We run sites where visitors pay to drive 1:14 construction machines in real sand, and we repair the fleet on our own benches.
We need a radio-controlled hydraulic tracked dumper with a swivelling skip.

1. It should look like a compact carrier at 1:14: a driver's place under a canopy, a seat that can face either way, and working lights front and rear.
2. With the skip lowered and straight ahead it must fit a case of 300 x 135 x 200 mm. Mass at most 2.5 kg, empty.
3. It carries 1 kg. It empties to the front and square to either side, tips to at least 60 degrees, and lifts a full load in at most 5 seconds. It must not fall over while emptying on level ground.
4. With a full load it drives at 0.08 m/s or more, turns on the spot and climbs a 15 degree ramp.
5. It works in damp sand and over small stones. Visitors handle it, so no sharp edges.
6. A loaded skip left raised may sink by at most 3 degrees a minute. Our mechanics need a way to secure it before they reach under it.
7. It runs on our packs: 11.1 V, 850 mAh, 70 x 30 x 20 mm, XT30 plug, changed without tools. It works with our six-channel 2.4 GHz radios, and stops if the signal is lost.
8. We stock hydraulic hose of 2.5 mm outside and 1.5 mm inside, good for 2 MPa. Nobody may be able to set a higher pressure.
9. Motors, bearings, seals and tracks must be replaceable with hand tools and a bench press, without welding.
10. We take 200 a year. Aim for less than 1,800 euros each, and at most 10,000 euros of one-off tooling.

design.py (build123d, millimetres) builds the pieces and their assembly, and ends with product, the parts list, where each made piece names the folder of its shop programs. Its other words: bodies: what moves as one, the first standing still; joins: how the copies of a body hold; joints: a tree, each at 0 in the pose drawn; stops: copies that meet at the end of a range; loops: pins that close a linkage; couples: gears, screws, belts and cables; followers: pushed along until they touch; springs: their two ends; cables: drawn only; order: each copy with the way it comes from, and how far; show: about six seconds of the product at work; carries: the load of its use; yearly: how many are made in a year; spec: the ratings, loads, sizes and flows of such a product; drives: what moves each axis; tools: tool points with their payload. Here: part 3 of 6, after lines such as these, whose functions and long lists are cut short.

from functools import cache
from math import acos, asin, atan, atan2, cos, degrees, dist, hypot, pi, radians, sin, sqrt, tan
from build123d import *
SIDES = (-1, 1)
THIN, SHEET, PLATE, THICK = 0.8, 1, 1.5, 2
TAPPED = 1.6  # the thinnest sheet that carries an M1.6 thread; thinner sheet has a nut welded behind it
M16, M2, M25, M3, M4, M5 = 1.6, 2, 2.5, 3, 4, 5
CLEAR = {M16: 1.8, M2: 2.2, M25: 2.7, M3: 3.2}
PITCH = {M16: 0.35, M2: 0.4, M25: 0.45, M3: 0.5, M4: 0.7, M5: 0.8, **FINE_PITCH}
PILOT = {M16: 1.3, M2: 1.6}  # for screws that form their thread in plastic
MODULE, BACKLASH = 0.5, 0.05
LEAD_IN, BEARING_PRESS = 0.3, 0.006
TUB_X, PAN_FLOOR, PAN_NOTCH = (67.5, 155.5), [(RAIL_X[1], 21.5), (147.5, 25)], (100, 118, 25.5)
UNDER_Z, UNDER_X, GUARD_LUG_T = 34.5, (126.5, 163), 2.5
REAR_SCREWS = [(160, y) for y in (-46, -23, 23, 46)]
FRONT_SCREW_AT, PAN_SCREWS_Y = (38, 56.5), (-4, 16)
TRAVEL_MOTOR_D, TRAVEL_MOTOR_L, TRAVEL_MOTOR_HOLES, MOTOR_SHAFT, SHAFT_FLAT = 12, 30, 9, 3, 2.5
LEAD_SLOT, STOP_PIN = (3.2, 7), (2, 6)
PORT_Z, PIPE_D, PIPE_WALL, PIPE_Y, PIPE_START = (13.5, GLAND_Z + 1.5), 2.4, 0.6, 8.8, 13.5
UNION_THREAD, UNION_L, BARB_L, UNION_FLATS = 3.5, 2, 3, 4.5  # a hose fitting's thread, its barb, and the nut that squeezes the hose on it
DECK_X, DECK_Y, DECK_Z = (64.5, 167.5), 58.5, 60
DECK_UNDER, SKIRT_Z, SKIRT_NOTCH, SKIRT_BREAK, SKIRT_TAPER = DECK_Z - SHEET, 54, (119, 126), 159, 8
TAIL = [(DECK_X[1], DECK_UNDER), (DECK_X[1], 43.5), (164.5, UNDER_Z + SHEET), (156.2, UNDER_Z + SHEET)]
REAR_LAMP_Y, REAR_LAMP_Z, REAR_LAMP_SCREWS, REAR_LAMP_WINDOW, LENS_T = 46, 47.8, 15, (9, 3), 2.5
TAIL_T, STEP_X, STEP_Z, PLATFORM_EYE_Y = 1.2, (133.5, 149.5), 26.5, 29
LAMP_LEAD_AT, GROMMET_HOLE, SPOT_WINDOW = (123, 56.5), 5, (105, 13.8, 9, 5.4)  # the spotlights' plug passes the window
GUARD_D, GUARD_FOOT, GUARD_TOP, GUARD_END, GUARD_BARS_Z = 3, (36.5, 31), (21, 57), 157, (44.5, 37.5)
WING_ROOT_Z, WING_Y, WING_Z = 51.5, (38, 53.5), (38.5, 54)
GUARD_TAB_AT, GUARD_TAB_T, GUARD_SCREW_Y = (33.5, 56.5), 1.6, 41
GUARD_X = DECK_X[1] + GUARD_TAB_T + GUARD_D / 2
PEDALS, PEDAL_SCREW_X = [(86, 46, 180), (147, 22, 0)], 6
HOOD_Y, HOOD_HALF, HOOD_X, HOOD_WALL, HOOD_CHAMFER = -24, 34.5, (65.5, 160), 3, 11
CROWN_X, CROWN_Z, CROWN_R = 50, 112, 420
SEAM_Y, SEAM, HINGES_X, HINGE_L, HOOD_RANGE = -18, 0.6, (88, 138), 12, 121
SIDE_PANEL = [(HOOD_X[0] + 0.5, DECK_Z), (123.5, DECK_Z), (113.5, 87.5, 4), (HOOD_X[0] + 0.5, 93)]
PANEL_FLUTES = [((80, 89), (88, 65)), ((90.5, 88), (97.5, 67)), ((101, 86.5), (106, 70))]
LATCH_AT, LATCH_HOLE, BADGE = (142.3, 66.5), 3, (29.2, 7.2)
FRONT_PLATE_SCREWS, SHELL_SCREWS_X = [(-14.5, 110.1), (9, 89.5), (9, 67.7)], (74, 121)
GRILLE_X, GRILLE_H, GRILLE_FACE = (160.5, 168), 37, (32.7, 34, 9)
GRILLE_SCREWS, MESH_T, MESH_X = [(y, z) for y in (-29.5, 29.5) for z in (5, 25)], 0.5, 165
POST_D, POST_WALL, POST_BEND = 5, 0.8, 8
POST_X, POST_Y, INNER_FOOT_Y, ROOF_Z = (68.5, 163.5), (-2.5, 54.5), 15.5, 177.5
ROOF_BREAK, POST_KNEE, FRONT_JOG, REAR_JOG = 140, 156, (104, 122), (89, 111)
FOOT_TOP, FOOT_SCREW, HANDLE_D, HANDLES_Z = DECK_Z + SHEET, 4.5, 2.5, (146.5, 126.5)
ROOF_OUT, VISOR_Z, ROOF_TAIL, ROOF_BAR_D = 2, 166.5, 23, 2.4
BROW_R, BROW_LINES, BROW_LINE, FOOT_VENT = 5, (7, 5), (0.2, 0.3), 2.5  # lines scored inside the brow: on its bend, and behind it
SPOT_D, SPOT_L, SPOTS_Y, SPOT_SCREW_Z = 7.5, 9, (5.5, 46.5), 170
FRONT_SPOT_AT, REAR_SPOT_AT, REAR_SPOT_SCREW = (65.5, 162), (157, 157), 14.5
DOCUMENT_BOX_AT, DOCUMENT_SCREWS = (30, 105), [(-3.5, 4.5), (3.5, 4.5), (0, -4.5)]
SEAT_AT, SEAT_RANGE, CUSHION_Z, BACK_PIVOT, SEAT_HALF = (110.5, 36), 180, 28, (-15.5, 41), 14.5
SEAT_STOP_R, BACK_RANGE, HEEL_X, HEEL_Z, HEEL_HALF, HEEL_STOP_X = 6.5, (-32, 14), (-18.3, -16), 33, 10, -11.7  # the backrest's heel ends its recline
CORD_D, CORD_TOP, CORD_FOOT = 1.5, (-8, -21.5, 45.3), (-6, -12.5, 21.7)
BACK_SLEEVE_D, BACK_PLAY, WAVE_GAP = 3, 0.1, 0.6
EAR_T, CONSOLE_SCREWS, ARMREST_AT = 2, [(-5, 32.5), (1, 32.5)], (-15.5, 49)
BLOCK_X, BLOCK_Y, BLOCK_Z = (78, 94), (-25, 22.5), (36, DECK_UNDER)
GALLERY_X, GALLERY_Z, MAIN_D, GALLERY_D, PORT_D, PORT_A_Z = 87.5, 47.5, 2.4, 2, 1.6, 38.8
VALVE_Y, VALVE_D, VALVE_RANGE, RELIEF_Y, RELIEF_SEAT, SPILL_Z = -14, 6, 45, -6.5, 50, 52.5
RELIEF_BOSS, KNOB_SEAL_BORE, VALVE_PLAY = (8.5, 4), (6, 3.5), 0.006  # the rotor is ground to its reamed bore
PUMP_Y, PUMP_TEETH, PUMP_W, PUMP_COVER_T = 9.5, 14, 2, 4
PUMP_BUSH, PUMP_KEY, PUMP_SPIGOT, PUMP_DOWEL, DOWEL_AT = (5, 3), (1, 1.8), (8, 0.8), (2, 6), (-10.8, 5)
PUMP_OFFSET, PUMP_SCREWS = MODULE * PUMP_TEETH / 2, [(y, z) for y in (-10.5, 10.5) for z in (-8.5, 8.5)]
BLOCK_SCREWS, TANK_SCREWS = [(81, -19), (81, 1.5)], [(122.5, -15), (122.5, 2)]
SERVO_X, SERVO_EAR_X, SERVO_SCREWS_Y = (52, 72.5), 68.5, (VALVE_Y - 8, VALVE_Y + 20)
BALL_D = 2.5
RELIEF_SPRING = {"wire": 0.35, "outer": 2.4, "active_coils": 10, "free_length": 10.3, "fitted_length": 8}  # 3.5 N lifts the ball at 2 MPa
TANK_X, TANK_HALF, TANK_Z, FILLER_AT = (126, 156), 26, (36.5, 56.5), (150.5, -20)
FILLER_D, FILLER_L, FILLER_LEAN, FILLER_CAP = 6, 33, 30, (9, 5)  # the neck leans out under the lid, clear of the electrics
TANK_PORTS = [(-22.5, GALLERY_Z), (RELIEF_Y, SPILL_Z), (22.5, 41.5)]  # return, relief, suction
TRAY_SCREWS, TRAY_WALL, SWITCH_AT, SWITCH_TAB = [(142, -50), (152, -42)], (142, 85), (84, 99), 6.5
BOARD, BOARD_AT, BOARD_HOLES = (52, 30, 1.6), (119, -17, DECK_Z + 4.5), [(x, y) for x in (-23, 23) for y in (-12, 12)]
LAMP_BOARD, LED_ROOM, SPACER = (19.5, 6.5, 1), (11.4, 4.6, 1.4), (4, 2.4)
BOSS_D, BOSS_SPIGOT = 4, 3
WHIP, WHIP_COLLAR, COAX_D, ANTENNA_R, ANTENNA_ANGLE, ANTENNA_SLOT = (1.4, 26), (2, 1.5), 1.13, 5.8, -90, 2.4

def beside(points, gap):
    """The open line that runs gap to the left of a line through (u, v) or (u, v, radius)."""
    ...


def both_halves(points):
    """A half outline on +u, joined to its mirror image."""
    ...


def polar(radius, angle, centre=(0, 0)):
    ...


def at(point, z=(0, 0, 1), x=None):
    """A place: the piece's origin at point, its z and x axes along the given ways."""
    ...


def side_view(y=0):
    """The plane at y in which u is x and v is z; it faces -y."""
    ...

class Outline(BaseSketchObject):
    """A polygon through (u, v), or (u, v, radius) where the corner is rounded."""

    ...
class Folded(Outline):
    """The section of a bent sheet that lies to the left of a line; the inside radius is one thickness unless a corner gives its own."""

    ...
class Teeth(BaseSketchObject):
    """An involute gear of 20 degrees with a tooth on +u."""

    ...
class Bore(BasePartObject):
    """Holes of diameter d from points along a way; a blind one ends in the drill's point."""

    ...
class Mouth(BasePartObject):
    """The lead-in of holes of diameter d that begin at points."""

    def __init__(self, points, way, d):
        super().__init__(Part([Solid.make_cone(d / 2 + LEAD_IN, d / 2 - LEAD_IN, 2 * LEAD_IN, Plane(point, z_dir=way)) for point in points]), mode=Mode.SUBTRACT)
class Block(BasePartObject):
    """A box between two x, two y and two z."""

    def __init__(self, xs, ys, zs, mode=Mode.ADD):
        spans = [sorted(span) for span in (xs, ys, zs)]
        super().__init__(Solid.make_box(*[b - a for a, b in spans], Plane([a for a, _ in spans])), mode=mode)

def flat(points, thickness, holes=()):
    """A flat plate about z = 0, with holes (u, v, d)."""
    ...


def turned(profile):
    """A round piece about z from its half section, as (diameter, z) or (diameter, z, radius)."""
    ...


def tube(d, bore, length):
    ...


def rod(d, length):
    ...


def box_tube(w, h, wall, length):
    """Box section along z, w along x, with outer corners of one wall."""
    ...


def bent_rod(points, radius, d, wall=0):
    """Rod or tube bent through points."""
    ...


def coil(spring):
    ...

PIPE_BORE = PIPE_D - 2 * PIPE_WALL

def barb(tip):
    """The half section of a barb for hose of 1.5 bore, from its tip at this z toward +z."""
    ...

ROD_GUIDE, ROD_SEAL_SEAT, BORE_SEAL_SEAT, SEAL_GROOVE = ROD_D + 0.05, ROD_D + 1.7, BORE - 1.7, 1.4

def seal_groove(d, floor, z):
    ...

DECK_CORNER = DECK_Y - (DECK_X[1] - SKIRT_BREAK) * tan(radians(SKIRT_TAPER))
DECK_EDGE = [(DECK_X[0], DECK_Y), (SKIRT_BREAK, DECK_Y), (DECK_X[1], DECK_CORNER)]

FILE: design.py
# Each foot of the canopy: its post, and the turn that points its gussets into the cab
FEET = [(POST_X[0], INNER_FOOT_Y, 0), (POST_X[0], POST_Y[1], -90), (POST_X[1], INNER_FOOT_Y, 90), (POST_X[1], POST_Y[1], 180)]
FOOT_SCREWS = [polar(FOOT_SCREW * sqrt(2), turn + 45, (x, y)) for x, y, turn in FEET]
PEDAL_SCREWS = [polar(PEDAL_SCREW_X, turn, (x, y)) for x, y, turn in PEDALS]
SHELL_SCREWS = [(x, HOOD_Y + HOOD_HALF - HOOD_WALL / 2) for x in SHELL_SCREWS_X]
BRACKET_SCREWS = [(158.7, HOOD_Y + side * 24) for side in SIDES]
BOARD_SCREWS = [(BOARD_AT[0] + x, BOARD_AT[1] + y) for x, y in BOARD_HOLES]
ANTENNA_AT = polar(ANTENNA_R, ANTENNA_ANGLE, SEAT_AT)

def make_deck():
    holes = {CLEAR[M16]: FOOT_SCREWS + BRACKET_SCREWS + PEDAL_SCREWS + SHELL_SCREWS, CLEAR[M2]: TRAY_SCREWS + TANK_SCREWS, BOSS_SPIGOT + 0.2: BOARD_SCREWS + BLOCK_SCREWS,
             M4 + 0.2: [SEAT_AT], WHIP[0] + 0.1: [ANTENNA_AT]}
    with BuildPart() as deck:
        with BuildSketch():
            Outline(DECK_EDGE + [(x, -y) for x, y in DECK_EDGE[::-1]])
            for d, points in holes.items():
                with Locations(*points):
                    Circle(d / 2, mode=Mode.SUBTRACT)
            # windows for the filler, the valve's hose, the relief knob and the leads
            with Locations((FILLER_AT[0], FILLER_AT[1] - (DECK_Z - SHEET / 2 - TANK_Z[1]) * tan(radians(FILLER_LEAN)))):
                SlotOverall(FILLER_D + 2.4, FILLER_D + 0.8, rotation=90, mode=Mode.SUBTRACT)
            with Locations(SPOT_WINDOW[:2]):
                RectangleRounded(*SPOT_WINDOW[2:], 1, mode=Mode.SUBTRACT)
            Outline([(68, -30.5, 2), (78, -30.5, 2), (78, -16.5, 1), (84, -16.5, 0.5), (84, -17.5, 0.5), (92.3, -17.5, 2), (92.3, -1.7, 2), (68, -1.7, 2)], mode=Mode.SUBTRACT)
            Outline([(100, -1, 2), (117, -1, 2), (117, 6.5, 2), (100, 6.5, 2)], mode=Mode.SUBTRACT)
            SlotArc(Edge.make_three_point_arc(*[polar(SEAT_STOP_R, angle, SEAT_AT) for angle in (1.8, SEAT_RANGE / 2, SEAT_RANGE - 1.8)]), 2.4, mode=Mode.SUBTRACT)  # limits the seat's turn
        extrude(amount=-SHEET)
    return deck.part


def skirt(notch=()):
    with BuildPart() as part:
        with BuildSketch():
            Folded(DECK_EDGE[::-1], SHEET)
        extrude(amount=DECK_UNDER)
        with BuildSketch(Plane.XZ):
            Outline([(DECK_X[0], DECK_UNDER), (DECK_X[0], SKIRT_Z), (SKIRT_NOTCH[0], SKIRT_Z, 1), (SKIRT_NOTCH[1], UNDER_Z, 1), *notch, (TAIL[2][0] - 0.4, UNDER_Z), TAIL[1], TAIL[0]])
        extrude(amount=-DECK_Y, mode=Mode.INTERSECT)
    return part.part


def make_left_skirt():
    return mirror(skirt(), Plane.XZ)


def make_right_skirt():
    return skirt([(STEP_X[0] + 1.5, UNDER_Z), (STEP_X[0] + 1.5, UNDER_Z + 2, 0.8), (STEP_X[1] - 1.5, UNDER_Z + 2, 0.8), (STEP_X[1] - 1.5, UNDER_Z)])


def make_front_strip():
    return flat(both_halves([(DECK_Y - SHEET, SKIRT_Z), (DECK_Y - SHEET, DECK_UNDER)]), SHEET, [(side * FRONT_SCREW_AT[0], FRONT_SCREW_AT[1], CLEAR[M2]) for side in SIDES])


def make_platform_eye():
    return flat(both_halves([(4.5, 45.5, 4), (4.5, 53), (3.6, 58.5), (1.6, 58.5), (1.6, 55.5, 1)]), SHEET, [(0, 50, 5.5)])


def make_rear_panel():
    face = Plane.YZ.offset(DECK_X[1])
    with BuildPart() as panel:
        with BuildSketch(Plane.XZ):
            Folded(TAIL[::-1], TAIL_T)
        extrude(amount=DECK_CORNER - SHEET - 0.05, both=True)
        with BuildSketch(face):
            for side in SIDES:
                with Locations((side * REAR_LAMP_Y, REAR_LAMP_Z)):
                    RectangleRounded(*REAR_LAMP_WINDOW, 0.8)
                    with GridLocations(REAR_LAMP_SCREWS, 0, 2, 1):
                        Circle(CLEAR[M16] / 2)
                with Locations((side * GUARD_TAB_AT[0], GUARD_TAB_AT[1])):
                    Circle(CLEAR[M16] / 2)
            with Locations((-12.5, 55)):
                with GridLocations(3.6, 1.9, 9, 3):
                    SlotOverall(2.8, 1.1)
        extrude(amount=-TAIL_T, mode=Mode.SUBTRACT)
        Bore([(x, y, TAIL[-1][1]) for x, y in REAR_SCREWS], (0, 0, 1), CLEAR[M25], TAIL_T)
    return panel.part


def make_step():
    out, half = DECK_Y - SHEET, (STEP_X[1] - STEP_X[0]) / 2
    with BuildPart() as step:
        with BuildSketch(Plane.YZ):
            Folded([(out - 6, STEP_Z), (out, STEP_Z), (out, UNDER_Z + 5)], SHEET)
        extrude(amount=half, both=True)
        Block((2 - half, half - 2), (out - SHEET, out), (STEP_Z + 3.2, UNDER_Z + 2), mode=Mode.SUBTRACT)
        Bore([(x, out - 4, STEP_Z) for x in (-4.5, -1.5, 1.5, 4.5)], (0, 0, 1), 1.2, SHEET)
    return step.part


def tread_plate(length, columns):
    with BuildPart() as strip:
        with BuildSketch():
            RectangleRounded(length, 7.5, 0.8)
            for row in SIDES:
                for k in range(columns):
                    with Locations(((k - (columns - 1) / 2) * 4.5, row * 1.7)):
                        SlotOverall(2.6, 0.7, rotation=45 * row * (-1) ** k, mode=Mode.SUBTRACT)
        extrude(amount=MESH_T)
    return strip.part


def make_tread_strip():
    return tread_plate(78, 17)


def make_rear_tread():
    return tread_plate(21, 4)


def make_pedal():
    length, rise = 17, 53
    with BuildPart() as pedal:
        with BuildSketch(Plane.XZ):
            Folded([polar(length, rise, (-2.5, 0)), (-2.5, 0), (PEDAL_SCREW_X + 2, 0)], SHEET)
        extrude(amount=3.3, both=True)
        with BuildSketch(Plane((-2.5, 0, 0), x_dir=(cos(radians(rise)), 0, sin(radians(rise))), z_dir=(-sin(radians(rise)), 0, cos(radians(rise))))):
            with Locations((10.8, 0)):
                with GridLocations(0, 1.7, 1, 3):
                    SlotOverall(10, 0.8)
        extrude(amount=-SHEET, mode=Mode.SUBTRACT)
        Bore([(PEDAL_SCREW_X, 0, 0)], (0, 0, 1), CLEAR[M16], SHEET)
    return pedal.part


GUARD_LEAN = atan((GUARD_FOOT[0] - GUARD_TOP[0]) / (GUARD_TOP[1] - GUARD_FOOT[1]))
GUARD_LEG = [(GUARD_END, *GUARD_FOOT), (GUARD_X, *GUARD_FOOT), (GUARD_X, *GUARD_TOP)]
GUARD_HOOP, GUARD_BEND = [(x, -y, z) for x, y, z in GUARD_LEG] + GUARD_LEG[::-1], 4.5


def beside_leg(z, gap):
    """y at height z, gap outside the middle of the guard's slanted leg."""
    return GUARD_FOOT[0] - (z - GUARD_FOOT[1]) * tan(GUARD_LEAN) + gap / cos(GUARD_LEAN)


WING_PATH = [(0, beside_leg(WING_ROOT_Z, 0), WING_ROOT_Z), *[(0, y, WING_Z[1]) for y in WING_Y], (0, WING_Y[1], WING_Z[0]), (0, beside_leg(WING_Z[0], 0), WING_Z[0])]


def make_guard_hoop():
    return bent_rod(GUARD_HOOP, GUARD_BEND, GUARD_D)


def make_guard_wing():
    """Its ends are mitred to the hoop's leg."""
    with BuildPart() as wing:
        add(bent_rod(WING_PATH, GUARD_BEND, GUARD_D))
        split(bisect_by=Plane((0, beside_leg(WING_ROOT_Z, GUARD_D / 2), WING_ROOT_Z), z_dir=(0, cos(GUARD_LEAN), sin(GUARD_LEAN))), keep=Keep.TOP)
    return wing.part


def guard_bar(z):
    """Along y, mitred to the legs."""
    half = beside_leg(z, -GUARD_D / 2)
    with BuildPart() as bar:
        Cylinder(GUARD_D / 2, 2 * (half + GUARD_D), rotation=(90, 0, 0))
        for side in SIDES:
            split(bisect_by=Plane((0, side * half, 0), z_dir=(0, side * cos(GUARD_LEAN), sin(GUARD_LEAN))), keep=Keep.BOTTOM)
    return bar.part


def make_upper_guard_bar():
    return guard_bar(GUARD_BARS_Z[0])


def make_lower_guard_bar():
    return guard_bar(GUARD_BARS_Z[1])


def make_guard_tab():
    return flat(both_halves([(3.5, WING_ROOT_Z - GUARD_TAB_AT[1], 0.5), (2, 2, 1.9)]), GUARD_TAB_T, [(0, 0, CLEAR[M16])])


def make_guard_foot():
    return flat(both_halves([(2.8, -7, 1), (2.8, 2.2, 2)]), PLATE, [(0, 0, CLEAR[M16])])


def make_lamp_lens():
    length, width, _ = LAMP_BOARD
    with BuildPart() as lens:
        with BuildSketch():
            RectangleRounded(length, width, 1)
            with GridLocations(REAR_LAMP_SCREWS, 0, 2, 1):
                Circle(CLEAR[M16] / 2, mode=Mode.SUBTRACT)
        extrude(amount=-LENS_T)
        with BuildSketch():
            RectangleRounded(REAR_LAMP_WINDOW[0] - 0.3, REAR_LAMP_WINDOW[1] - 0.3, 0.8)
        extrude(amount=TAIL_T + 0.5)
        with BuildSketch(Plane.XY.offset(-LENS_T)):  # room for the LEDs
            RectangleRounded(*LED_ROOM[:2], 1.1)
        extrude(amount=LED_ROOM[2], mode=Mode.SUBTRACT)
    return lens.part


def board(size, holes, d):
    with BuildPart() as part:
        with BuildSketch():
            RectangleRounded(size[0], size[1], 1)
            with Locations(*holes):
                Circle(d / 2, mode=Mode.SUBTRACT)
        extrude(amount=size[2])
    return part.part


def make_lamp_board():
    return board(LAMP_BOARD, [(side * REAR_LAMP_SCREWS / 2, 0) for side in SIDES], CLEAR[M16])


# ---------------------------------------------------------------- Hood

def crown(x):
    return CROWN_Z - CROWN_R + sqrt(CROWN_R ** 2 - (x - CROWN_X) ** 2)


def hood_section(half, top, chamfer, radius, low):
    return both_halves([(half, low), (half, top - chamfer, radius), (half - chamfer, top, radius)])


HINGE_POINTS = [Vector(x, SEAM_Y, crown(x) + 0.6) for x in HINGES_X]
HINGE_WAY = (HINGE_POINTS[1] - HINGE_POINTS[0]).normalized()
HOOD_HINGES = [at(p, HINGE_WAY, (0, 1, 0)) for p in HINGE_POINTS]  # z along the pin, y up
LEAF_T, PEG_D, PEG_HOLE, PEG_L, PEGS = 1.2, 1.2, 1.3, 3, [(-2.1, z) for z in (-3.5, 3.5)]


@cache
def hood_skin():
    """The arched wall from which the lid and the fixed shell are cut."""
    with BuildPart() as skin:
        with BuildSketch(Plane((CROWN_X, HOOD_Y, 0), x_dir=(0, 1, 0), z_dir=(1, 0, 0))):
            Folded(hood_section(HOOD_HALF, CROWN_Z, HOOD_CHAMFER, 2 * HOOD_WALL, DECK_Z - 10), HOOD_WALL)
        revolve(axis=Axis((CROWN_X, 0, CROWN_Z - CROWN_R), (0, 1, 0)), revolution_arc=20)
    return skin.part


def hood_half(side, xs):
    """The skin on one side of the seam, with the seats of the hinges."""
    with BuildPart() as half:
        add(hood_skin())
        Block(xs, (SEAM_Y + side * SEAM / 2, side * DECK_Y * 2), (DECK_Z, CROWN_Z), mode=Mode.INTERSECT)
        with Locations(*HOOD_HINGES):
            Box(2 * LEAF_T, 12, HINGE_L + 0.6, mode=Mode.SUBTRACT)
        Bore([(place * Pos(side * LEAF_T, v, w)).position for place in HOOD_HINGES for v, w in PEGS], (0, side, 0), PEG_HOLE, PEG_L + 0.3, blind=True)
    return half.part


def make_hood_lid():
    with BuildPart() as lid:
        add(hood_half(-1, (HOOD_X[0] + 0.5, HOOD_X[1] - 0.5)))
        with BuildSketch(side_view(-DECK_Y)):
            Outline(SIDE_PANEL)
        extrude(amount=-SHEET, mode=Mode.SUBTRACT)
        Bore([(LATCH_AT[0], -DECK_Y, LATCH_AT[1])], (0, 1, 0), LATCH_HOLE, HOOD_WALL)
    return lid.part


def make_hood_shell():
    with BuildPart() as shell:
        add(hood_half(1, HOOD_X))
        Bore([(HOOD_X[0], y, z) for y, z in FRONT_PLATE_SCREWS], (1, 0, 0), M16, 4, blind=True)
        Bore([(x, y, DECK_Z) for x, y in SHELL_SCREWS], (0, 0, 1), M16, 4, blind=True)
    return shell.part


FLUTE_R, FLUTE_DEPTH = 5, (0.7, 0.05)


def make_side_panel():
    """Its outer face is z = 0; three flutes run out toward the bottom."""
    front, rear, corner, top = SIDE_PANEL
    with BuildPart() as panel:
        with BuildSketch():
            Outline([front, *beside([rear, corner, top], 0.3)[:2], (top[0], top[1] - 0.3)])
            Outline([(0, DECK_Z), (200, DECK_Z), (200, CROWN_Z), (0, CROWN_Z)], mode=Mode.INTERSECT)
        extrude(amount=-PLATE)
        for ends in PANEL_FLUTES:
            a, b = [Vector(x, z, FLUTE_R - depth) for (x, z), depth in zip(ends, FLUTE_DEPTH)]
            with Locations(Plane(a, z_dir=b - a)):
                add(turned([(0, -FLUTE_R), (2 * FLUTE_R, -FLUTE_R, FLUTE_R - 0.01), (2 * FLUTE_R, (b - a).length + FLUTE_R, FLUTE_R - 0.01), (0, (b - a).length + FLUTE_R)]), mode=Mode.SUBTRACT)
    return panel.part


def make_latch():
    """A scale detail and finger pull: the lid lies shut by its weight."""
    with BuildPart() as latch:
        with BuildSketch():
            RectangleRounded(6.5, 7, 1.3)
        extrude(amount=1.5)
        with BuildSketch(Plane.XY.offset(1.5)):
            Outline(both_halves([(2.2, -2.4, 1.8), (2.2, 2.4, 0.6)]))
            Outline(both_halves([(1.1, -1.2, 0.9), (1.1, 2.4)]), mode=Mode.SUBTRACT)
        extrude(amount=-0.7, mode=Mode.SUBTRACT)
        with BuildSketch():
            Circle(1.45)
        extrude(amount=0.2 - HOOD_WALL)
    return latch.part


def make_hood_front():
    with BuildPart() as plate:
        with BuildSketch():
            with Locations((HOOD_Y, 0)):
                Outline(hood_section(HOOD_HALF, crown(HOOD_X[0]), HOOD_CHAMFER, 2 * HOOD_WALL, DECK_Z))
            with Locations(*FRONT_PLATE_SCREWS):
                Circle(CLEAR[M16] / 2, mode=Mode.SUBTRACT)
            with Locations(*[(2.8 - 2.1 * column, 101.5 - 2.1 * row - column % 2) for column in range(10) for row in range(5 - column % 2)]):
                Circle(0.65, mode=Mode.SUBTRACT)
            with Locations((-49.3, 72.5)):
                RectangleRounded(5, 3.4, 0.8, mode=Mode.SUBTRACT)
        extrude(amount=-SHEET)
    return plate.part


GRILLE_ROOM = hood_section(31.2, 32.5, 7, 2.5, 0)
GRILLE_WINDOWS = [[(side * u, v, 1.6) for u, v in ((8.8, 1.8), (26.8, 1.8), (26.8, 25.8), (21, 30.8), (13.2, 30.8), (8.8, 26.8))] for side in SIDES] + [both_halves([(6.8, 1.8, 1.6), (6.8, 24.6, 1.6)])]
GRILLE_DEPTH, MESH_Z = GRILLE_X[1] - GRILLE_X[0], MESH_X - GRILLE_X[0]


def make_grille():
    """z points to the rear, from the hood's end."""
    with BuildPart() as grille:
        for z, sizes in ((0, (HOOD_HALF, GRILLE_H, HOOD_CHAMFER - 1)), (GRILLE_DEPTH, GRILLE_FACE)):
            with BuildSketch(Plane.XY.offset(z)):
                Outline(hood_section(*sizes, 3, 0))
        loft(ruled=True)
        with BuildSketch():
            Outline(GRILLE_ROOM)
        extrude(amount=MESH_Z + MESH_T, mode=Mode.SUBTRACT)
        with BuildSketch():
            for window in GRILLE_WINDOWS:
                Outline(window)
        extrude(amount=GRILLE_DEPTH, mode=Mode.SUBTRACT)
        Bore([(0, BADGE[0], GRILLE_DEPTH)], (0, 0, -1), BADGE[1], 0.5)
        Bore([(u, v, 0) for u, v in GRILLE_SCREWS], (0, 0, 1), CLEAR[M16], GRILLE_DEPTH)
    return grille.part


def make_grille_mesh():
    slots = [(3 * column + 1.5, 2.6 + 1.7 * row + 0.85 * (column % 2)) for column in range(-9, 9) for row in range(17)]
    with BuildPart() as mesh:
        with BuildSketch():
            Outline(hood_section(31, 32.3, 7, 2.5, 0))
            with Locations(*[(u, v) for u, v in slots if abs(u) + v < 53 and abs(abs(u) - 7.5) > 1 and (abs(u) > 7 or v < 25)]):
                SlotOverall(2.4, 1.05, mode=Mode.SUBTRACT)
            for u, v in GRILLE_SCREWS:  # open notches
                SlotCenterPoint((1.1 * u, v), (u, v), CLEAR[M16], mode=Mode.SUBTRACT)
        extrude(amount=MESH_T)
    return mesh.part


def make_grille_bracket():
    with BuildPart() as bracket:
        with BuildSketch(Plane.XZ):
            Folded([(TUB_X[1] + 0.7, 0), (MESH_X, 0), (MESH_X, 26.8)], TAPPED)
        extrude(amount=31, both=True)
        with BuildSketch(Plane.YZ.offset(MESH_X)):
            Outline(both_halves([(27, 6, 1), (27, 26.8)]))
            for side in SIDES:
                Outline([(side * 31, 25.3), (side * 31, 26.8), (side * 29.5, 26.8)])
            with Locations(*GRILLE_SCREWS):
                Circle(M16 / 2)
        extrude(amount=-TAPPED, mode=Mode.SUBTRACT)
        Bore([(x, y - HOOD_Y, 0) for x, y in BRACKET_SCREWS], (0, 0, 1), CLEAR[M16], TAPPED)
    return bracket.part


# ---------------------------------------------------------------- Canopy

ARCH = [(POST_X[0], ROOF_Z), (ROOF_BREAK, ROOF_Z), (POST_X[1], POST_KNEE)]
FRONT_LEG, REAR_LEG = [[(INNER_FOOT_Y, FOOT_TOP), (INNER_FOOT_Y, low), (POST_Y[0], high)] for low, high in (FRONT_JOG, REAR_JOG)]
OUTER_HOOP = [(x, POST_Y[1], z) for x, z in [(POST_X[0], FOOT_TOP), *ARCH, (POST_X[1], FOOT_TOP)]]
INNER_HOOP = [*[(POST_X[0], *p) for p in FRONT_LEG], *[(x, POST_Y[0], z) for x, z in ARCH], *[(POST_X[1], *p) for p in REAR_LEG[::-1]]]
HANDLE_PATH, HANDLE_BEND = [(POST_D / 2, 0, -9), (7.5, 0, -9), (7.5, 0, 9), (POST_D / 2, 0, 9)], 4.5
ROOF_FALL = degrees(atan2(ROOF_Z - POST_KNEE, POST_X[1] - ROOF_BREAK))
ROOF_UP = Vector(sin(radians(ROOF_FALL)), 0, cos(radians(ROOF_FALL)))
SCREEN_EDGE, VISOR_X = POST_Y[1] - POST_D / 2, POST_X[0] - ROOF_OUT


def on_roof_slope(along, out):
    """(x, z) down the roof's rear slope, out above the middle of the hoops."""
    return polar(out, 90 - ROOF_FALL, polar(along, -ROOF_FALL, ARCH[1]))


def make_outer_hoop():
    return bent_rod(OUTER_HOOP, POST_BEND, POST_D, POST_WALL)


def make_inner_hoop():
    return bent_rod(INNER_HOOP, POST_BEND, POST_D, POST_WALL)


def make_grab_handle():
    return bent_rod(HANDLE_PATH, HANDLE_BEND, HANDLE_D)


BROW_AT, BROW_INSIDE = (POST_X[0] + BROW_R, ROOF_Z - BROW_R), BROW_R + ROOF_OUT - THIN
BROW_STEP, SCORED_Y = 90 / BROW_LINES[0], (POST_Y[0] + 4, POST_Y[1] - 4)
# Each line as its place on the roof's inner face, and the angle of the way out there
SCORES = [*[(polar(BROW_INSIDE, angle, BROW_AT), angle) for k in range(BROW_LINES[0]) for angle in [180 - (k + 0.5) * BROW_STEP]],
          *[((BROW_AT[0] + (k + 0.5) * radians(BROW_STEP) * BROW_INSIDE, BROW_AT[1] + BROW_INSIDE), 90) for k in range(BROW_LINES[1])]]


def make_roof():
    inset = sqrt((POST_D / 2) ** 2 - (ROOF_OUT - THIN) ** 2)
    tail, ridge, brow, visor = beside([on_roof_slope(ROOF_TAIL, 0), (*ARCH[1], POST_BEND), (*ARCH[0], BROW_R), (POST_X[0], VISOR_Z)], -ROOF_OUT)
    screw = on_roof_slope(REAR_SPOT_SCREW, ROOF_OUT)
    with BuildPart() as roof:
        with BuildSketch(side_view(POST_Y[1] - inset)):
            Folded([tail, ridge, brow, visor], THIN)
        extrude(amount=POST_Y[1] - POST_Y[0] - 2 * inset)
        with BuildSketch(side_view(SCORED_Y[1])):
            for point, angle in SCORES:
                with Locations(point):
                    Rectangle(2 * BROW_LINE[1], BROW_LINE[0], rotation=angle)
        extrude(amount=SCORED_Y[1] - SCORED_Y[0], mode=Mode.SUBTRACT)
        Bore([(VISOR_X, y, SPOT_SCREW_Z) for y in SPOTS_Y], (1, 0, 0), CLEAR[M16], THIN)
        Bore([(VISOR_X, y, VISOR_Z + 1.25) for y in SPOTS_Y], (1, 0, 0), 0.8, THIN)
        Bore([(screw[0], y, screw[1]) for y in SPOTS_Y], -ROOF_UP, CLEAR[M16], THIN + 0.1)
    return roof.part


def make_roof_bar():
    return rod(ROOF_BAR_D, POST_Y[1] - POST_Y[0] - POST_D)


def along_leg(leg, low, high):
    return beside([(INNER_FOOT_Y, low), (*leg[1], POST_BEND), (*leg[2], POST_BEND), (POST_Y[0], high)], -POST_D / 2)


def make_front_screen():
    y, z = DOCUMENT_BOX_AT
    return flat([*along_leg(FRONT_LEG, FOOT_TOP, 128), (0.8, 128), (7, 121.5, 10), (45, 121.5, 10), (SCREEN_EDGE - 0.8, 129.5), (SCREEN_EDGE, 129.5), (SCREEN_EDGE, FOOT_TOP)], THIN,
                [(y + u, z + v, CLEAR[M16]) for u, v in DOCUMENT_SCREWS])


def make_rear_screen():
    return flat([*along_leg(REAR_LEG, 85.5, 118.5), (0.8, 118.5), (7, 110, 12), (45, 110, 12), (SCREEN_EDGE - 0.8, 119), (SCREEN_EDGE, 119), (SCREEN_EDGE, 89), (SCREEN_EDGE - 0.8, 89),
                 (45, 94.3, 10), (23, 94.3, 8), (INNER_FOOT_Y + 3.3, 85.5)], THIN)


def make_canopy_foot():
    return flat([(-3, -3, 1), (8, -3, 1), (8, 8, 3), (-3, 8, 1)], SHEET, [(0, 0, FOOT_VENT), (FOOT_SCREW, FOOT_SCREW, CLEAR[M16])])


def make_gusset():
    return flat([(POST_D / 2, 0), (7.8, 0), (4.6, 14.5, 1), (POST_D / 2, 14.5)], THIN)


def make_document_box():
    with BuildPart() as box:
        with BuildSketch():
            Outline(both_halves([(7, -7.5, 1), (7, 5.5, 1), (5.5, 8, 0.8)]))
        extrude(amount=4.5)
        chamfer(box.edges().group_by(Axis.Z)[-1], 0.5)
        Block((-4, 4), (-2.5, 2.5), (3.5, 4.5), mode=Mode.SUBTRACT)
        Bore([(u, v, 0) for u, v in DOCUMENT_SCREWS], (0, 0, 1), PILOT[M16], 3.7)
    return box.part


SPOT_LENS, SPOT_ROOM, SPOT_LEAD_HOLE = (6, 1), (3.9, 8), 2
LED_L, LED_TAIL = 3.8, 2.6  # behind a flat-top LED its legs are cut short, soldered to the lead and sleeved


def make_spot_housing():
    """Its lens faces +z."""
    return turned([(SPOT_LENS[0] + 0.1, 0), (SPOT_D - 0.3, 0), (SPOT_D, -0.2), (SPOT_D, -4.5, 8), (5.4, -SPOT_L, 2), (SPOT_LEAD_HOLE, -SPOT_L), (SPOT_LEAD_HOLE, -SPOT_ROOM[1]),
                   (SPOT_ROOM[0], -SPOT_ROOM[1]), (SPOT_ROOM[0], -SPOT_LENS[1]), (SPOT_LENS[0] + 0.1, -SPOT_LENS[1])])


def make_spot_lens():
    return turned([(0, 0), (SPOT_LENS[0], 0), (SPOT_LENS[0], -SPOT_LENS[1]), (0, -SPOT_LENS[1])])


def make_front_spot_bracket():
    rise = SPOT_SCREW_Z - FRONT_SPOT_AT[1]
    return flat(both_halves([(2, 0), (2, rise + 2, 1.5)]), TAPPED, [(0, 0, SPOT_D), (0, rise, M16)])


def make_rear_spot_bracket():
    under = ROOF_OUT - THIN
    knee, screw = on_roof_slope(REAR_SPOT_SCREW + 4.5, under), on_roof_slope(REAR_SPOT_SCREW, under)
    with BuildPart() as bracket:
        with BuildSketch(Plane.XZ):
            Folded([(knee[0], REAR_SPOT_AT[1]), knee, on_roof_slope(REAR_SPOT_SCREW - 2.3, under)], TAPPED)
        extrude(amount=2, both=True)
        Bore([(REAR_SPOT_AT[0], 0, REAR_SPOT_AT[1])], (-1, 0, 0), SPOT_D, SPOT_L)
        Bore([(screw[0], 0, screw[1])], -ROOF_UP, M16, TAPPED + 0.1)
    return bracket.part


# ---------------------------------------------------------------- Seat: it faces +x, and turns about z

SPIGOT, INSERT_D, INSERT_L, PEDESTAL_FLOOR = (14, 2), 4, 5, 8


def make_pedestal():
    layers = [(0, 20, 18), (2, 20, 18), (2.4, 19, 17), (16, 19, 17), (20, 27, 25), (23.5, 27, 25), (24.2, 25, 23), (25, 27, 25), (25.8, 25, 23), (26.6, 27, 25), (CUSHION_Z, 24.5, 22.5)]
    with BuildPart() as pedestal:
        for z, length, width in layers:
            with BuildSketch(Plane.XY.offset(z)):
                RectangleRounded(length, width, 1.8)
        loft(ruled=True)
        with BuildSketch(Plane.XZ):  # bolt heads
            with Locations((0, 9)):
                with GridLocations(14, 9.5, 2, 2):
                    Circle(1.1)
        extrude(amount=9.1, both=True)
        with BuildSketch(Plane.XZ):
            with Locations((0, 21.7)):
                with GridLocations(10.5, 0, 3, 1):
                    Circle(0.8)
        extrude(amount=13.1, both=True)
        with BuildSketch(Plane.YZ.offset(9.5)):  # the weight dial and its slot
            with Locations((0, 6.5)):
                Circle(2.6)
                Circle(1.5, mode=Mode.SUBTRACT)
        extrude(amount=0.7)
        with BuildSketch(Plane.YZ.offset(9.5)):
            with Locations((0, 12.7)):
                SlotOverall(5, 2.6, rotation=90)
        extrude(amount=-1, mode=Mode.SUBTRACT)
        Bore([(0, 0, CUSHION_Z)], (0, 0, -1), SPIGOT[0] + 0.2, CUSHION_Z - PEDESTAL_FLOOR)
        with BuildSketch():  # passes round the antenna as the seat turns
            SlotArc(Edge.make_three_point_arc(*[polar(ANTENNA_R, ANTENNA_ANGLE - turn) for turn in (0, SEAT_RANGE / 2, SEAT_RANGE)]), ANTENNA_SLOT)
        extrude(amount=PEDESTAL_FLOOR, mode=Mode.SUBTRACT)
        Bore([(0, 0, 0)], (0, 0, 1), INSERT_D - 0.05, INSERT_L + 1.5)
        Bore([(SEAT_STOP_R, 0, 0)], (0, 0, 1), STOP_PIN[0] + 0.1, STOP_PIN[1] - SHEET)
        Bore([CORD_FOOT], (0, 1, 0), CORD_D + 0.2, 2)
    return pedestal.part


def make_cushion():
    top, out = CUSHION_Z + 7.5, SEAT_HALF + EAR_T
    with BuildPart() as cushion:
        with BuildSketch(Plane.XY.offset(CUSHION_Z)):
            Outline([(-18, -SEAT_HALF - 1, 3), (19.5, -SEAT_HALF - 1, 6), (19.5, SEAT_HALF + 1, 6), (-18, SEAT_HALF + 1, 3)])
        extrude(amount=top + 1 - CUSHION_Z)
        fillet(cushion.edges().group_by(Axis.Z)[-1], 2.5)
        with BuildSketch(Plane.YZ):  # the hollow between the bolsters
            with Locations((0, top + 59.2)):
                Circle(60)
        extrude(amount=20, both=True, mode=Mode.SUBTRACT)
        Block((-20, -10), (-SEAT_HALF, SEAT_HALF), (top - 0.5, top + 2), mode=Mode.SUBTRACT)
        Block((-20, HEEL_STOP_X), (-HEEL_HALF - 0.5, HEEL_HALF + 0.5), (HEEL_Z - 1, top), mode=Mode.SUBTRACT)
        for y in (out, -SEAT_HALF):  # the ears of the backrest's hinge
            with BuildSketch(side_view(y)):
                Outline([(8, CUSHION_Z + 1, 1), (8, top, 2), (-10, top + 0.5, 1.5), (-11.3, 44.5, 0.6), (-19, 44.5, 3), (-19, CUSHION_Z + 1, 2)])
            extrude(amount=EAR_T)
        with BuildSketch(side_view(out)):
            with Locations((-3.5, 32)):
                SlotOverall(18, 2.6)
        extrude(amount=0.6, mode=Mode.SUBTRACT)
        with BuildSketch(Plane.YZ.offset(19.5)):
            with Locations((0, 31)):
                SlotOverall(12, 1.4)
        extrude(amount=-0.7, mode=Mode.SUBTRACT)
        with BuildSketch(Plane.XY.offset(CUSHION_Z)):
            Circle(SPIGOT[0] / 2)
        extrude(amount=-SPIGOT[1])
        Bore([(BACK_PIVOT[0], -out, BACK_PIVOT[1])], (0, 1, 0), BACK_SLEEVE_D + 0.2, 2 * out)
        Bore([(x, -out, z) for x, z in CONSOLE_SCREWS], (0, 1, 0), PILOT[M16], 6)
    return cushion.part


BACK_HALF = 16


def make_backrest():
    rows = [(36.5, -18.3, -12, 14.3), (45, -19, -11.5, 15.4), (52, -19.3, -11.2, BACK_HALF), (60, -19.5, -12.3, 14.9), (68, -19.6, -13.4, 13), (75, -19.5, -14.2, 11.7), (78.6, -19.1, -14.8, 10.8), (80, -18.3, -15.7, 9)]
    seams = [[(1.2, 38), (1.2, 49.5), (10, 56.5)], [(4, 38), (4, 48), (11.5, 52.5)], [(6.8, 38), (6.8, 46.5), (12, 48.5)]]
    with BuildPart() as back:
        for z, rear, front, half in rows:
            with BuildSketch(Plane.XY.offset(z)):
                with Locations(((rear + front) / 2, 0)):
                    RectangleRounded(front - rear, 2 * half, (front - rear) * 0.36)
        loft()
        Block(HEEL_X, (-HEEL_HALF, HEEL_HALF), (HEEL_Z, BACK_PIVOT[1]))
        for side in SIDES:
            Block((-22, -9), (side * (SEAT_HALF - BACK_PLAY), side * 20), (35, 45.3), mode=Mode.SUBTRACT)
        with BuildSketch(side_view(SEAT_HALF + EAR_T)):
            with Locations(ARMREST_AT):
                Circle(2.5)
        extrude(amount=4)
        with BuildSketch(Plane.YZ.offset(-12.3)):
            for seam in ([(side * u, v) for u, v in seam] for seam in seams for side in SIDES):
                Outline(beside(seam, 0.45) + beside(seam, -0.45)[::-1])
        extrude(amount=3, mode=Mode.SUBTRACT)
        for side in SIDES:
            Bore([(BACK_PIVOT[0], side * SEAT_HALF, BACK_PIVOT[1])], (0, -side, 0), PILOT[M2], 6)
        Bore([(ARMREST_AT[0], SEAT_HALF + EAR_T, ARMREST_AT[1])], (0, -1, 0), PILOT[M2], 6.5)
    return back.part


def make_backrest_sleeve():
    """The screw tightens on it, and leaves the wave washer its height."""
    return tube(BACK_SLEEVE_D, CLEAR[M2], BACK_PLAY + EAR_T + WAVE_GAP)


ARMREST_W = 4.5

def make_armrest():
    """Its origin is its screw, on the backrest's side."""
    with BuildPart() as arm:
        with BuildSketch(Plane.XZ):
            Outline([(-5, 4.4, 1.2), (24, 2.2, 1.5), (24, -2, 1.2), (2, -2.8), (-2.8, -2.8, 2), (-2.8, 1.6), (-5, 1.8, 0.8)])
        extrude(amount=-ARMREST_W)
        with BuildSketch(side_view(ARMREST_W)):
            Outline([(-6, 1.5), (19, 0.6, 1.5), (20.5, -4), (-6, -4)])
            Circle(2.3)
        extrude(amount=1.5, mode=Mode.SUBTRACT)
        Bore([(0, 0, 0)], (0, 1, 0), CLEAR[M2], ARMREST_W)
    return arm.part


CONSOLE_Y, CONSOLE_LEG = -21.5, 2


def make_console():
    inner, lean = -SEAT_HALF - EAR_T, Vector(0.35, 0, 0.94)
    with BuildPart() as console:
        with BuildSketch(side_view(inner - 0.5)):
            Outline([(-8, 43, 1.5), (-2, 40.5), (21, 40, 2), (34, 46, 1), (34, 50.5, 1), (20, 54), (13, 50), (11.5, 56.5, 0.8), (8, 56.5, 0.8), (6.5, 51), (-7.5, 53, 1.5)])
        extrude(amount=9)
        with BuildSketch(Plane.XY.offset(38)):
            Outline([(-8, inner - 0.5, 2), (-8, inner - 9.5, 2), (22, inner - 9.5, 20), (34, inner - 7, 2), (34, inner - 0.5, 2)])
        extrude(amount=25, mode=Mode.INTERSECT)
        with BuildSketch(side_view(inner - 9.5)):  # the seam of its two shells
            Outline([(-8, 47.3), (10, 45.6), (34, 47.6), (34, 48.4), (10, 46.4), (-8, 48.1)])
        extrude(amount=-0.6, mode=Mode.SUBTRACT)
        with BuildSketch(Plane.XY.offset(51)):  # switches
            with Locations((-2, CONSOLE_Y)):
                with GridLocations(3.6, 0, 2, 1):
                    RectangleRounded(3, 6, 0.6)
        extrude(amount=6, taper=4)
        for k, size in enumerate((8.4, 7.4, 8, 6.6, 7.2, 5.7, 6.3, 4.6, 5, 3)):  # the lever's boot
            with BuildSketch(Plane(Vector(26, CONSOLE_Y + 0.5, 51) + lean * (0.9 * k), x_dir=(0.94, 0, -0.35), z_dir=lean)):
                RectangleRounded(size * 1.25, size * 0.92, size / 4)
        loft(ruled=True)
        add(bent_rod([(28, CONSOLE_Y + 0.5, 57), (31, CONSOLE_Y + 1, 64.5), (37.5, CONSOLE_Y + 3, 67)], 4, 3.2))
        Block((-8, 4), (inner, inner - CONSOLE_LEG), (CUSHION_Z + 2, 43.5))
        Bore([(x, inner, z) for x, z in CONSOLE_SCREWS], (0, -1, 0), CLEAR[M16], CONSOLE_LEG)
        Bore([CORD_TOP], (1, 0, 0), CORD_D + 0.2, 2)
    return console.part


PIVOT_FLATS = 7
PIVOT_HEAD = (-SHEET - WAVE_GAP - 2.5, -SHEET - WAVE_GAP)
PIVOT_FLATS_Z = PIVOT_HEAD[1] - 0.7


@cache
def make_seat_pivot_blank():
    low, under = PIVOT_HEAD
    return turned([(0, low), (8.4, low), (9, low + 0.3), (9, under), (M4, under), (M4, 0), (2.3, 0), (2.3, 0.9), (M3, 0.9), (M3, INSERT_L - 0.4), (2.2, INSERT_L), (0, INSERT_L)])


def make_seat_pivot():
    """A shoulder screw with two spanner flats; z = 0 is the top of the deck."""
    with BuildPart() as pivot:
        add(make_seat_pivot_blank())
        for side in SIDES:
            Block((-5, 5), (side * PIVOT_FLATS / 2, side * 5), (PIVOT_HEAD[0], PIVOT_FLATS_Z), mode=Mode.SUBTRACT)
    return pivot.part


# ---------------------------------------------------------------- Power pack, tank and electrics

PUMP_AXES = [GALLERY_Z - PUMP_OFFSET, GALLERY_Z + PUMP_OFFSET]  # driven gear, idle gear
PUMP_PORTS = [PUMP_Y - 2.6, PUMP_Y + 2.6]  # outlet, inlet
PUMP_SEAL, NIPPLE_THREAD, RELIEF_PORT = 17, 3, 1.5
PUMP_SEAL_GROOVE, GEAR_POCKET = (PUMP_SEAL - 0.4, PUMP_SEAL + 2.6, 0.75), (MODULE * (PUMP_TEETH + 2) + 0.06, PUMP_W + 0.04)
PUMP_SHAFT_HOLE, PUMP_GEAR_BORE, IDLE_GEAR_BORE, SHAFT_SEAL_SEAT = MOTOR_SHAFT + 0.2, MOTOR_SHAFT + 0.01, MOTOR_SHAFT + 0.04, MOTOR_SHAFT + 1.7
COVER_PLAY, KEYWAY = 0.02, (PUMP_KEY[0] + 0.02, MOTOR_SHAFT / 2 + PUMP_KEY[0] / 2 + 0.05)
RELIEF_TOP, VALVE_SEAL_SEAT = BLOCK_Z[1] + RELIEF_BOSS[1], VALVE_D + 1.7


def make_pump_block():
    front, rear = BLOCK_X
    with BuildPart() as block:
        Block(BLOCK_X, BLOCK_Y, BLOCK_Z)
        with BuildSketch(Plane.XY.offset(BLOCK_Z[1])):
            with Locations((GALLERY_X, RELIEF_Y)):
                Circle(RELIEF_BOSS[0] / 2)
        extrude(amount=RELIEF_BOSS[1])
        with BuildSketch(Plane.YZ.offset(rear)):
            with Locations(*[(PUMP_Y, z) for z in PUMP_AXES]):
                Circle(GEAR_POCKET[0] / 2)
        extrude(amount=-GEAR_POCKET[1], mode=Mode.SUBTRACT)
        with BuildSketch(Plane.YZ.offset(rear)):
            with Locations((PUMP_Y, GALLERY_Z)):
                Circle(PUMP_SEAL_GROOVE[1] / 2)
                Circle(PUMP_SEAL_GROOVE[0] / 2, mode=Mode.SUBTRACT)
        extrude(amount=-PUMP_SEAL_GROOVE[2], mode=Mode.SUBTRACT)
        for z, d in zip(PUMP_AXES, (PUMP_SHAFT_HOLE, MOTOR_SHAFT)):
            Bore([(rear, PUMP_Y, z)], (-1, 0, 0), d, 6.5, blind=True)
        Bore([(rear, PUMP_Y, PUMP_AXES[0])], (-1, 0, 0), PUMP_BUSH[0], GEAR_POCKET[1] + PUMP_BUSH[1] + 0.6)
        Bore([(rear, PUMP_Y + DOWEL_AT[0], GALLERY_Z + DOWEL_AT[1])], (-1, 0, 0), PUMP_DOWEL[0], PUMP_DOWEL[1] - 0.5, blind=True)
        Bore([(rear, y, GALLERY_Z) for y in PUMP_PORTS], (-1, 0, 0), PORT_D, rear - GALLERY_X, blind=True)
        # one gallery runs from the pump's outlet past the relief and through the valve to the return port
        for y, way, port in zip(BLOCK_Y, (1, -1), PUMP_PORTS):
            Bore([(GALLERY_X, y, GALLERY_Z)], (0, way, 0), MAIN_D, abs(port - y) + 1, blind=True)
            Bore([(GALLERY_X, y, GALLERY_Z)], (0, way, 0), M3, NIPPLE_THREAD + 1.5, blind=True)
        # the rear seal goes in from behind, so that no ring is pushed over a port
        Bore([(front, VALVE_Y, GALLERY_Z)], (1, 0, 0), VALVE_D, rear - front)
        Mouth([(front, VALVE_Y, GALLERY_Z)], (1, 0, 0), VALVE_D)
        Bore([(rear, VALVE_Y, GALLERY_Z)], (-1, 0, 0), VALVE_SEAL_SEAT, SEAL_GROOVE)
        # the cylinder's ports: B leaves at the top, A at the front
        Bore([(GALLERY_X, VALVE_Y, BLOCK_Z[1])], (0, 0, -1), GALLERY_D, BLOCK_Z[1] - PORT_A_Z + 1, blind=True)
        Bore([(GALLERY_X, VALVE_Y, BLOCK_Z[1])], (0, 0, -1), M3, NIPPLE_THREAD + 1.5, blind=True)
        Bore([(front, VALVE_Y, PORT_A_Z)], (1, 0, 0), PORT_D, GALLERY_X - front, blind=True)
        Bore([(front, VALVE_Y, PORT_A_Z)], (1, 0, 0), M3, NIPPLE_THREAD + 1.5, blind=True)
        # the relief valve's seat, chamber and spill port
        for d, floor in ((RELIEF_PORT, GALLERY_Z), (3.3, RELIEF_SEAT), (M4, SPILL_Z + 1), (KNOB_SEAL_BORE[0], RELIEF_TOP - KNOB_SEAL_BORE[1])):
            Bore([(GALLERY_X, RELIEF_Y, RELIEF_TOP)], (0, 0, -1), d, RELIEF_TOP - floor)
        Mouth([(GALLERY_X, RELIEF_Y, RELIEF_TOP)], (0, 0, -1), KNOB_SEAL_BORE[0])
        Bore([(rear, RELIEF_Y, SPILL_Z)], (-1, 0, 0), RELIEF_PORT, rear - GALLERY_X)
        Bore([(rear, RELIEF_Y, SPILL_Z)], (-1, 0, 0), M3, NIPPLE_THREAD + 1, blind=True)
        Bore([(rear, PUMP_Y + y, GALLERY_Z + z) for y, z in PUMP_SCREWS], (-1, 0, 0), M2, 6, blind=True)
        Bore([(front, y, GALLERY_Z) for y in SERVO_SCREWS_Y], (1, 0, 0), M2, 6.3, blind=True)
        Bore([(x, y, BLOCK_Z[1]) for x, y in BLOCK_SCREWS], (0, 0, -1), CLEAR[M2], BLOCK_Z[1] - BLOCK_Z[0])
    return block.part


PUMP_FACE = (26, BLOCK_Z[1] - BLOCK_Z[0])


def make_pump_cover():
    with BuildPart() as cover:
        with BuildSketch():
            RectangleRounded(*PUMP_FACE, 2)
            with Locations(*PUMP_SCREWS):
                Circle(CLEAR[M2] / 2, mode=Mode.SUBTRACT)
        extrude(amount=PUMP_COVER_T)
        for d, depth in ((PUMP_SHAFT_HOLE, PUMP_COVER_T), (SHAFT_SEAL_SEAT, PUMP_SPIGOT[1] + SEAL_GROOVE), (PUMP_SPIGOT[0] + COVER_PLAY, PUMP_SPIGOT[1])):
            Bore([(0, -PUMP_OFFSET, PUMP_COVER_T)], (0, 0, -1), d, depth)
        # the idle gear's pin and a dowel locate it on the block
        Bore([(0, PUMP_OFFSET, 0)], (0, 0, 1), MOTOR_SHAFT + COVER_PLAY, 2.2, blind=True)
        Bore([(*DOWEL_AT, 0)], (0, 0, 1), PUMP_DOWEL[0] + COVER_PLAY, 2.2, blind=True)
    return cover.part


def make_pump_gear_blank():
    """With stock for grinding both faces."""
    d = MODULE * (PUMP_TEETH + 2)
    return turned([(0, -0.1), (d, -0.1), (d, PUMP_W + 0.1), (0, PUMP_W + 0.1)])


def make_pump_gear():
    with BuildPart() as part:
        with BuildSketch():
            Teeth(PUMP_TEETH)
            Circle(PUMP_GEAR_BORE / 2, mode=Mode.SUBTRACT)
            Rectangle(KEYWAY[1], KEYWAY[0], align=(Align.MIN, Align.CENTER), mode=Mode.SUBTRACT)
        extrude(amount=PUMP_W)
    return part.part


def make_idle_gear():
    with BuildPart() as part:
        with BuildSketch():
            Teeth(PUMP_TEETH)
            Circle(IDLE_GEAR_BORE / 2, mode=Mode.SUBTRACT)
        extrude(amount=PUMP_W)
    return part.part


VALVE_SEAL_Z, VALVE_HEAD, VALVE_HEAD_D, VALVE_WEB, VALVE_FLAT_L = 3.5, 4.5, 8, 3.4, 3
ROTOR_END_PLAY = 0.15  # between its head and its washer; block, rotor and washer scatter by 0.13 at worst
ROTOR_D, ROTOR_L, SMALL_SEAL_SEAT = VALVE_D - VALVE_PLAY, BLOCK_X[1] - BLOCK_X[0] + ROTOR_END_PLAY, VALVE_D - 1.65
ROTOR_THREAD, ROTOR_HOLE = 4, 4.8
SPLINE_D, VALVE_SCREW_Z = 3.9, -2.7  # takes the 3.9 mm spline of a micro servo


@cache
def make_valve_rotor_blank():
    core = M3 - PITCH[M3]
    return turned([(0, 0), (SPLINE_D, -0.7), (SPLINE_D, -VALVE_HEAD), (VALVE_HEAD_D - 0.5, -VALVE_HEAD), (VALVE_HEAD_D, 0.3 - VALVE_HEAD), (VALVE_HEAD_D, 0), (ROTOR_D, 0),
                   *seal_groove(ROTOR_D, SMALL_SEAL_SEAT, VALVE_SEAL_Z), (ROTOR_D, ROTOR_L - LEAD_IN), (ROTOR_D - 2 * LEAD_IN, ROTOR_L), (M3, ROTOR_L), (M3, ROTOR_L - ROTOR_THREAD),
                   (core, ROTOR_L - ROTOR_THREAD), (core, ROTOR_L - ROTOR_HOLE), (0, ROTOR_L - ROTOR_HOLE - 0.75)])


def make_valve_rotor():
    """Its two flats join pressure and return to A and B, either way round; at rest its web covers A and B by 0.8 a side."""
    port = GALLERY_X - BLOCK_X[0]
    with BuildPart() as rotor:
        add(make_valve_rotor_blank())
        for side in SIDES:
            Block((side * VALVE_WEB / 2, side * VALVE_D), (-VALVE_D, VALVE_D), (port - VALVE_FLAT_L / 2, port + VALVE_FLAT_L / 2), mode=Mode.SUBTRACT)
        Bore([(0, 0, VALVE_SCREW_Z)], (0, 1, 0), M2, VALVE_HEAD_D)
    return rotor.part


def make_servo_spacer():
    return tube(*SPACER, BLOCK_X[0] - SERVO_EAR_X)


BALL_Z = RELIEF_SEAT + sqrt(BALL_D ** 2 - RELIEF_PORT ** 2) / 2
RELIEF_SPRING_Z = BALL_Z + sqrt(BALL_D ** 2 - (RELIEF_SPRING["outer"] - 2 * RELIEF_SPRING["wire"]) ** 2) / 2
KNOB_Z, KNOB_THREAD, KNOB_SEAL_Z, KNOB_HEAD, KNOB_BORE, KNOB_D = SPILL_Z + 2, 4, 6.5, (9.5, 12.8), 2.5, 7
KNOB_SEAT = RELIEF_SPRING_Z + RELIEF_SPRING["fitted_length"] - KNOB_Z


def make_relief_spring():
    return coil(RELIEF_SPRING)


def make_relief_knob():
    """Its head is knurled; its collar seats in the block at 2 MPa, and each turn back takes 0.6 MPa off. The O-ring on the collar seals it, and its drag keeps the setting."""
    collar, start, (neck, top) = KNOB_SEAL_BORE[0] - 0.05, KNOB_THREAD + 1, KNOB_HEAD
    return turned([(KNOB_BORE, 0), (3.4, 0), (M4, 0.3), (M4, KNOB_THREAD), (3.2, KNOB_THREAD), (3.2, start), (collar, start), *seal_groove(collar, SMALL_SEAL_SEAT, KNOB_SEAL_Z), (collar, neck),
                   (KNOB_D, neck), (KNOB_D, top - 0.3), (KNOB_D - 0.6, top), (0, top), (0, KNOB_SEAT), (KNOB_BORE, KNOB_SEAT)])


TANK_SECTION, TANK_MIDDLE = (TANK_X[1] - TANK_X[0], TANK_Z[1] - TANK_Z[0]), (sum(TANK_X) / 2, sum(TANK_Z) / 2)


def make_tank_shell():
    """Along z, which is the vehicle's -y."""
    (w, h), (x0, z0) = TANK_SECTION, TANK_MIDDLE
    with BuildPart() as shell:
        add(box_tube(w, h, SHEET, 2 * TANK_HALF))
        Bore([(-w / 2, z - z0, TANK_HALF - y) for y, z in TANK_PORTS], (1, 0, 0), PIPE_D + 0.1, SHEET)
        Bore([(FILLER_AT[0] - x0, h / 2, TANK_HALF - FILLER_AT[1])], (0, -1, 0), FILLER_BORE, SHEET)
    return shell.part


def make_tank_end():
    return flat(both_halves([(TANK_SECTION[0] / 2, side * TANK_SECTION[1] / 2, SHEET) for side in SIDES]), SHEET)


HANGER_T = DECK_UNDER - TANK_Z[1]


def make_tank_hanger():
    return flat([(119, -TANK_HALF - 1, 2), (TANK_X[0] + 6, -TANK_HALF - 1), (TANK_X[0] + 6, 5.5), (119, 5.5, 2)], HANGER_T, [(*p, CLEAR[M2]) for p in TANK_SCREWS])


def make_tank_stub():
    return turned([*barb(0), (PIPE_D, BARB_L), (PIPE_D, 7), (PIPE_BORE, 7)])


FILLER_BORE, FILLER_TAPPED, FILLER_THREAD = M5 - PITCH[M5], 8, (-6, -1.6)


def make_filler_neck():
    """Along z, from the middle of its mitred foot."""
    with BuildPart() as neck:
        add(turned([(FILLER_BORE, -FILLER_D), (FILLER_D, -FILLER_D), (FILLER_D, FILLER_L), (M5, FILLER_L), (M5, FILLER_L - FILLER_TAPPED), (FILLER_BORE, FILLER_L - FILLER_TAPPED)]))
        split(bisect_by=Plane.XY.rotated((0, FILLER_LEAN, 0)), keep=Keep.TOP)
    return neck.part
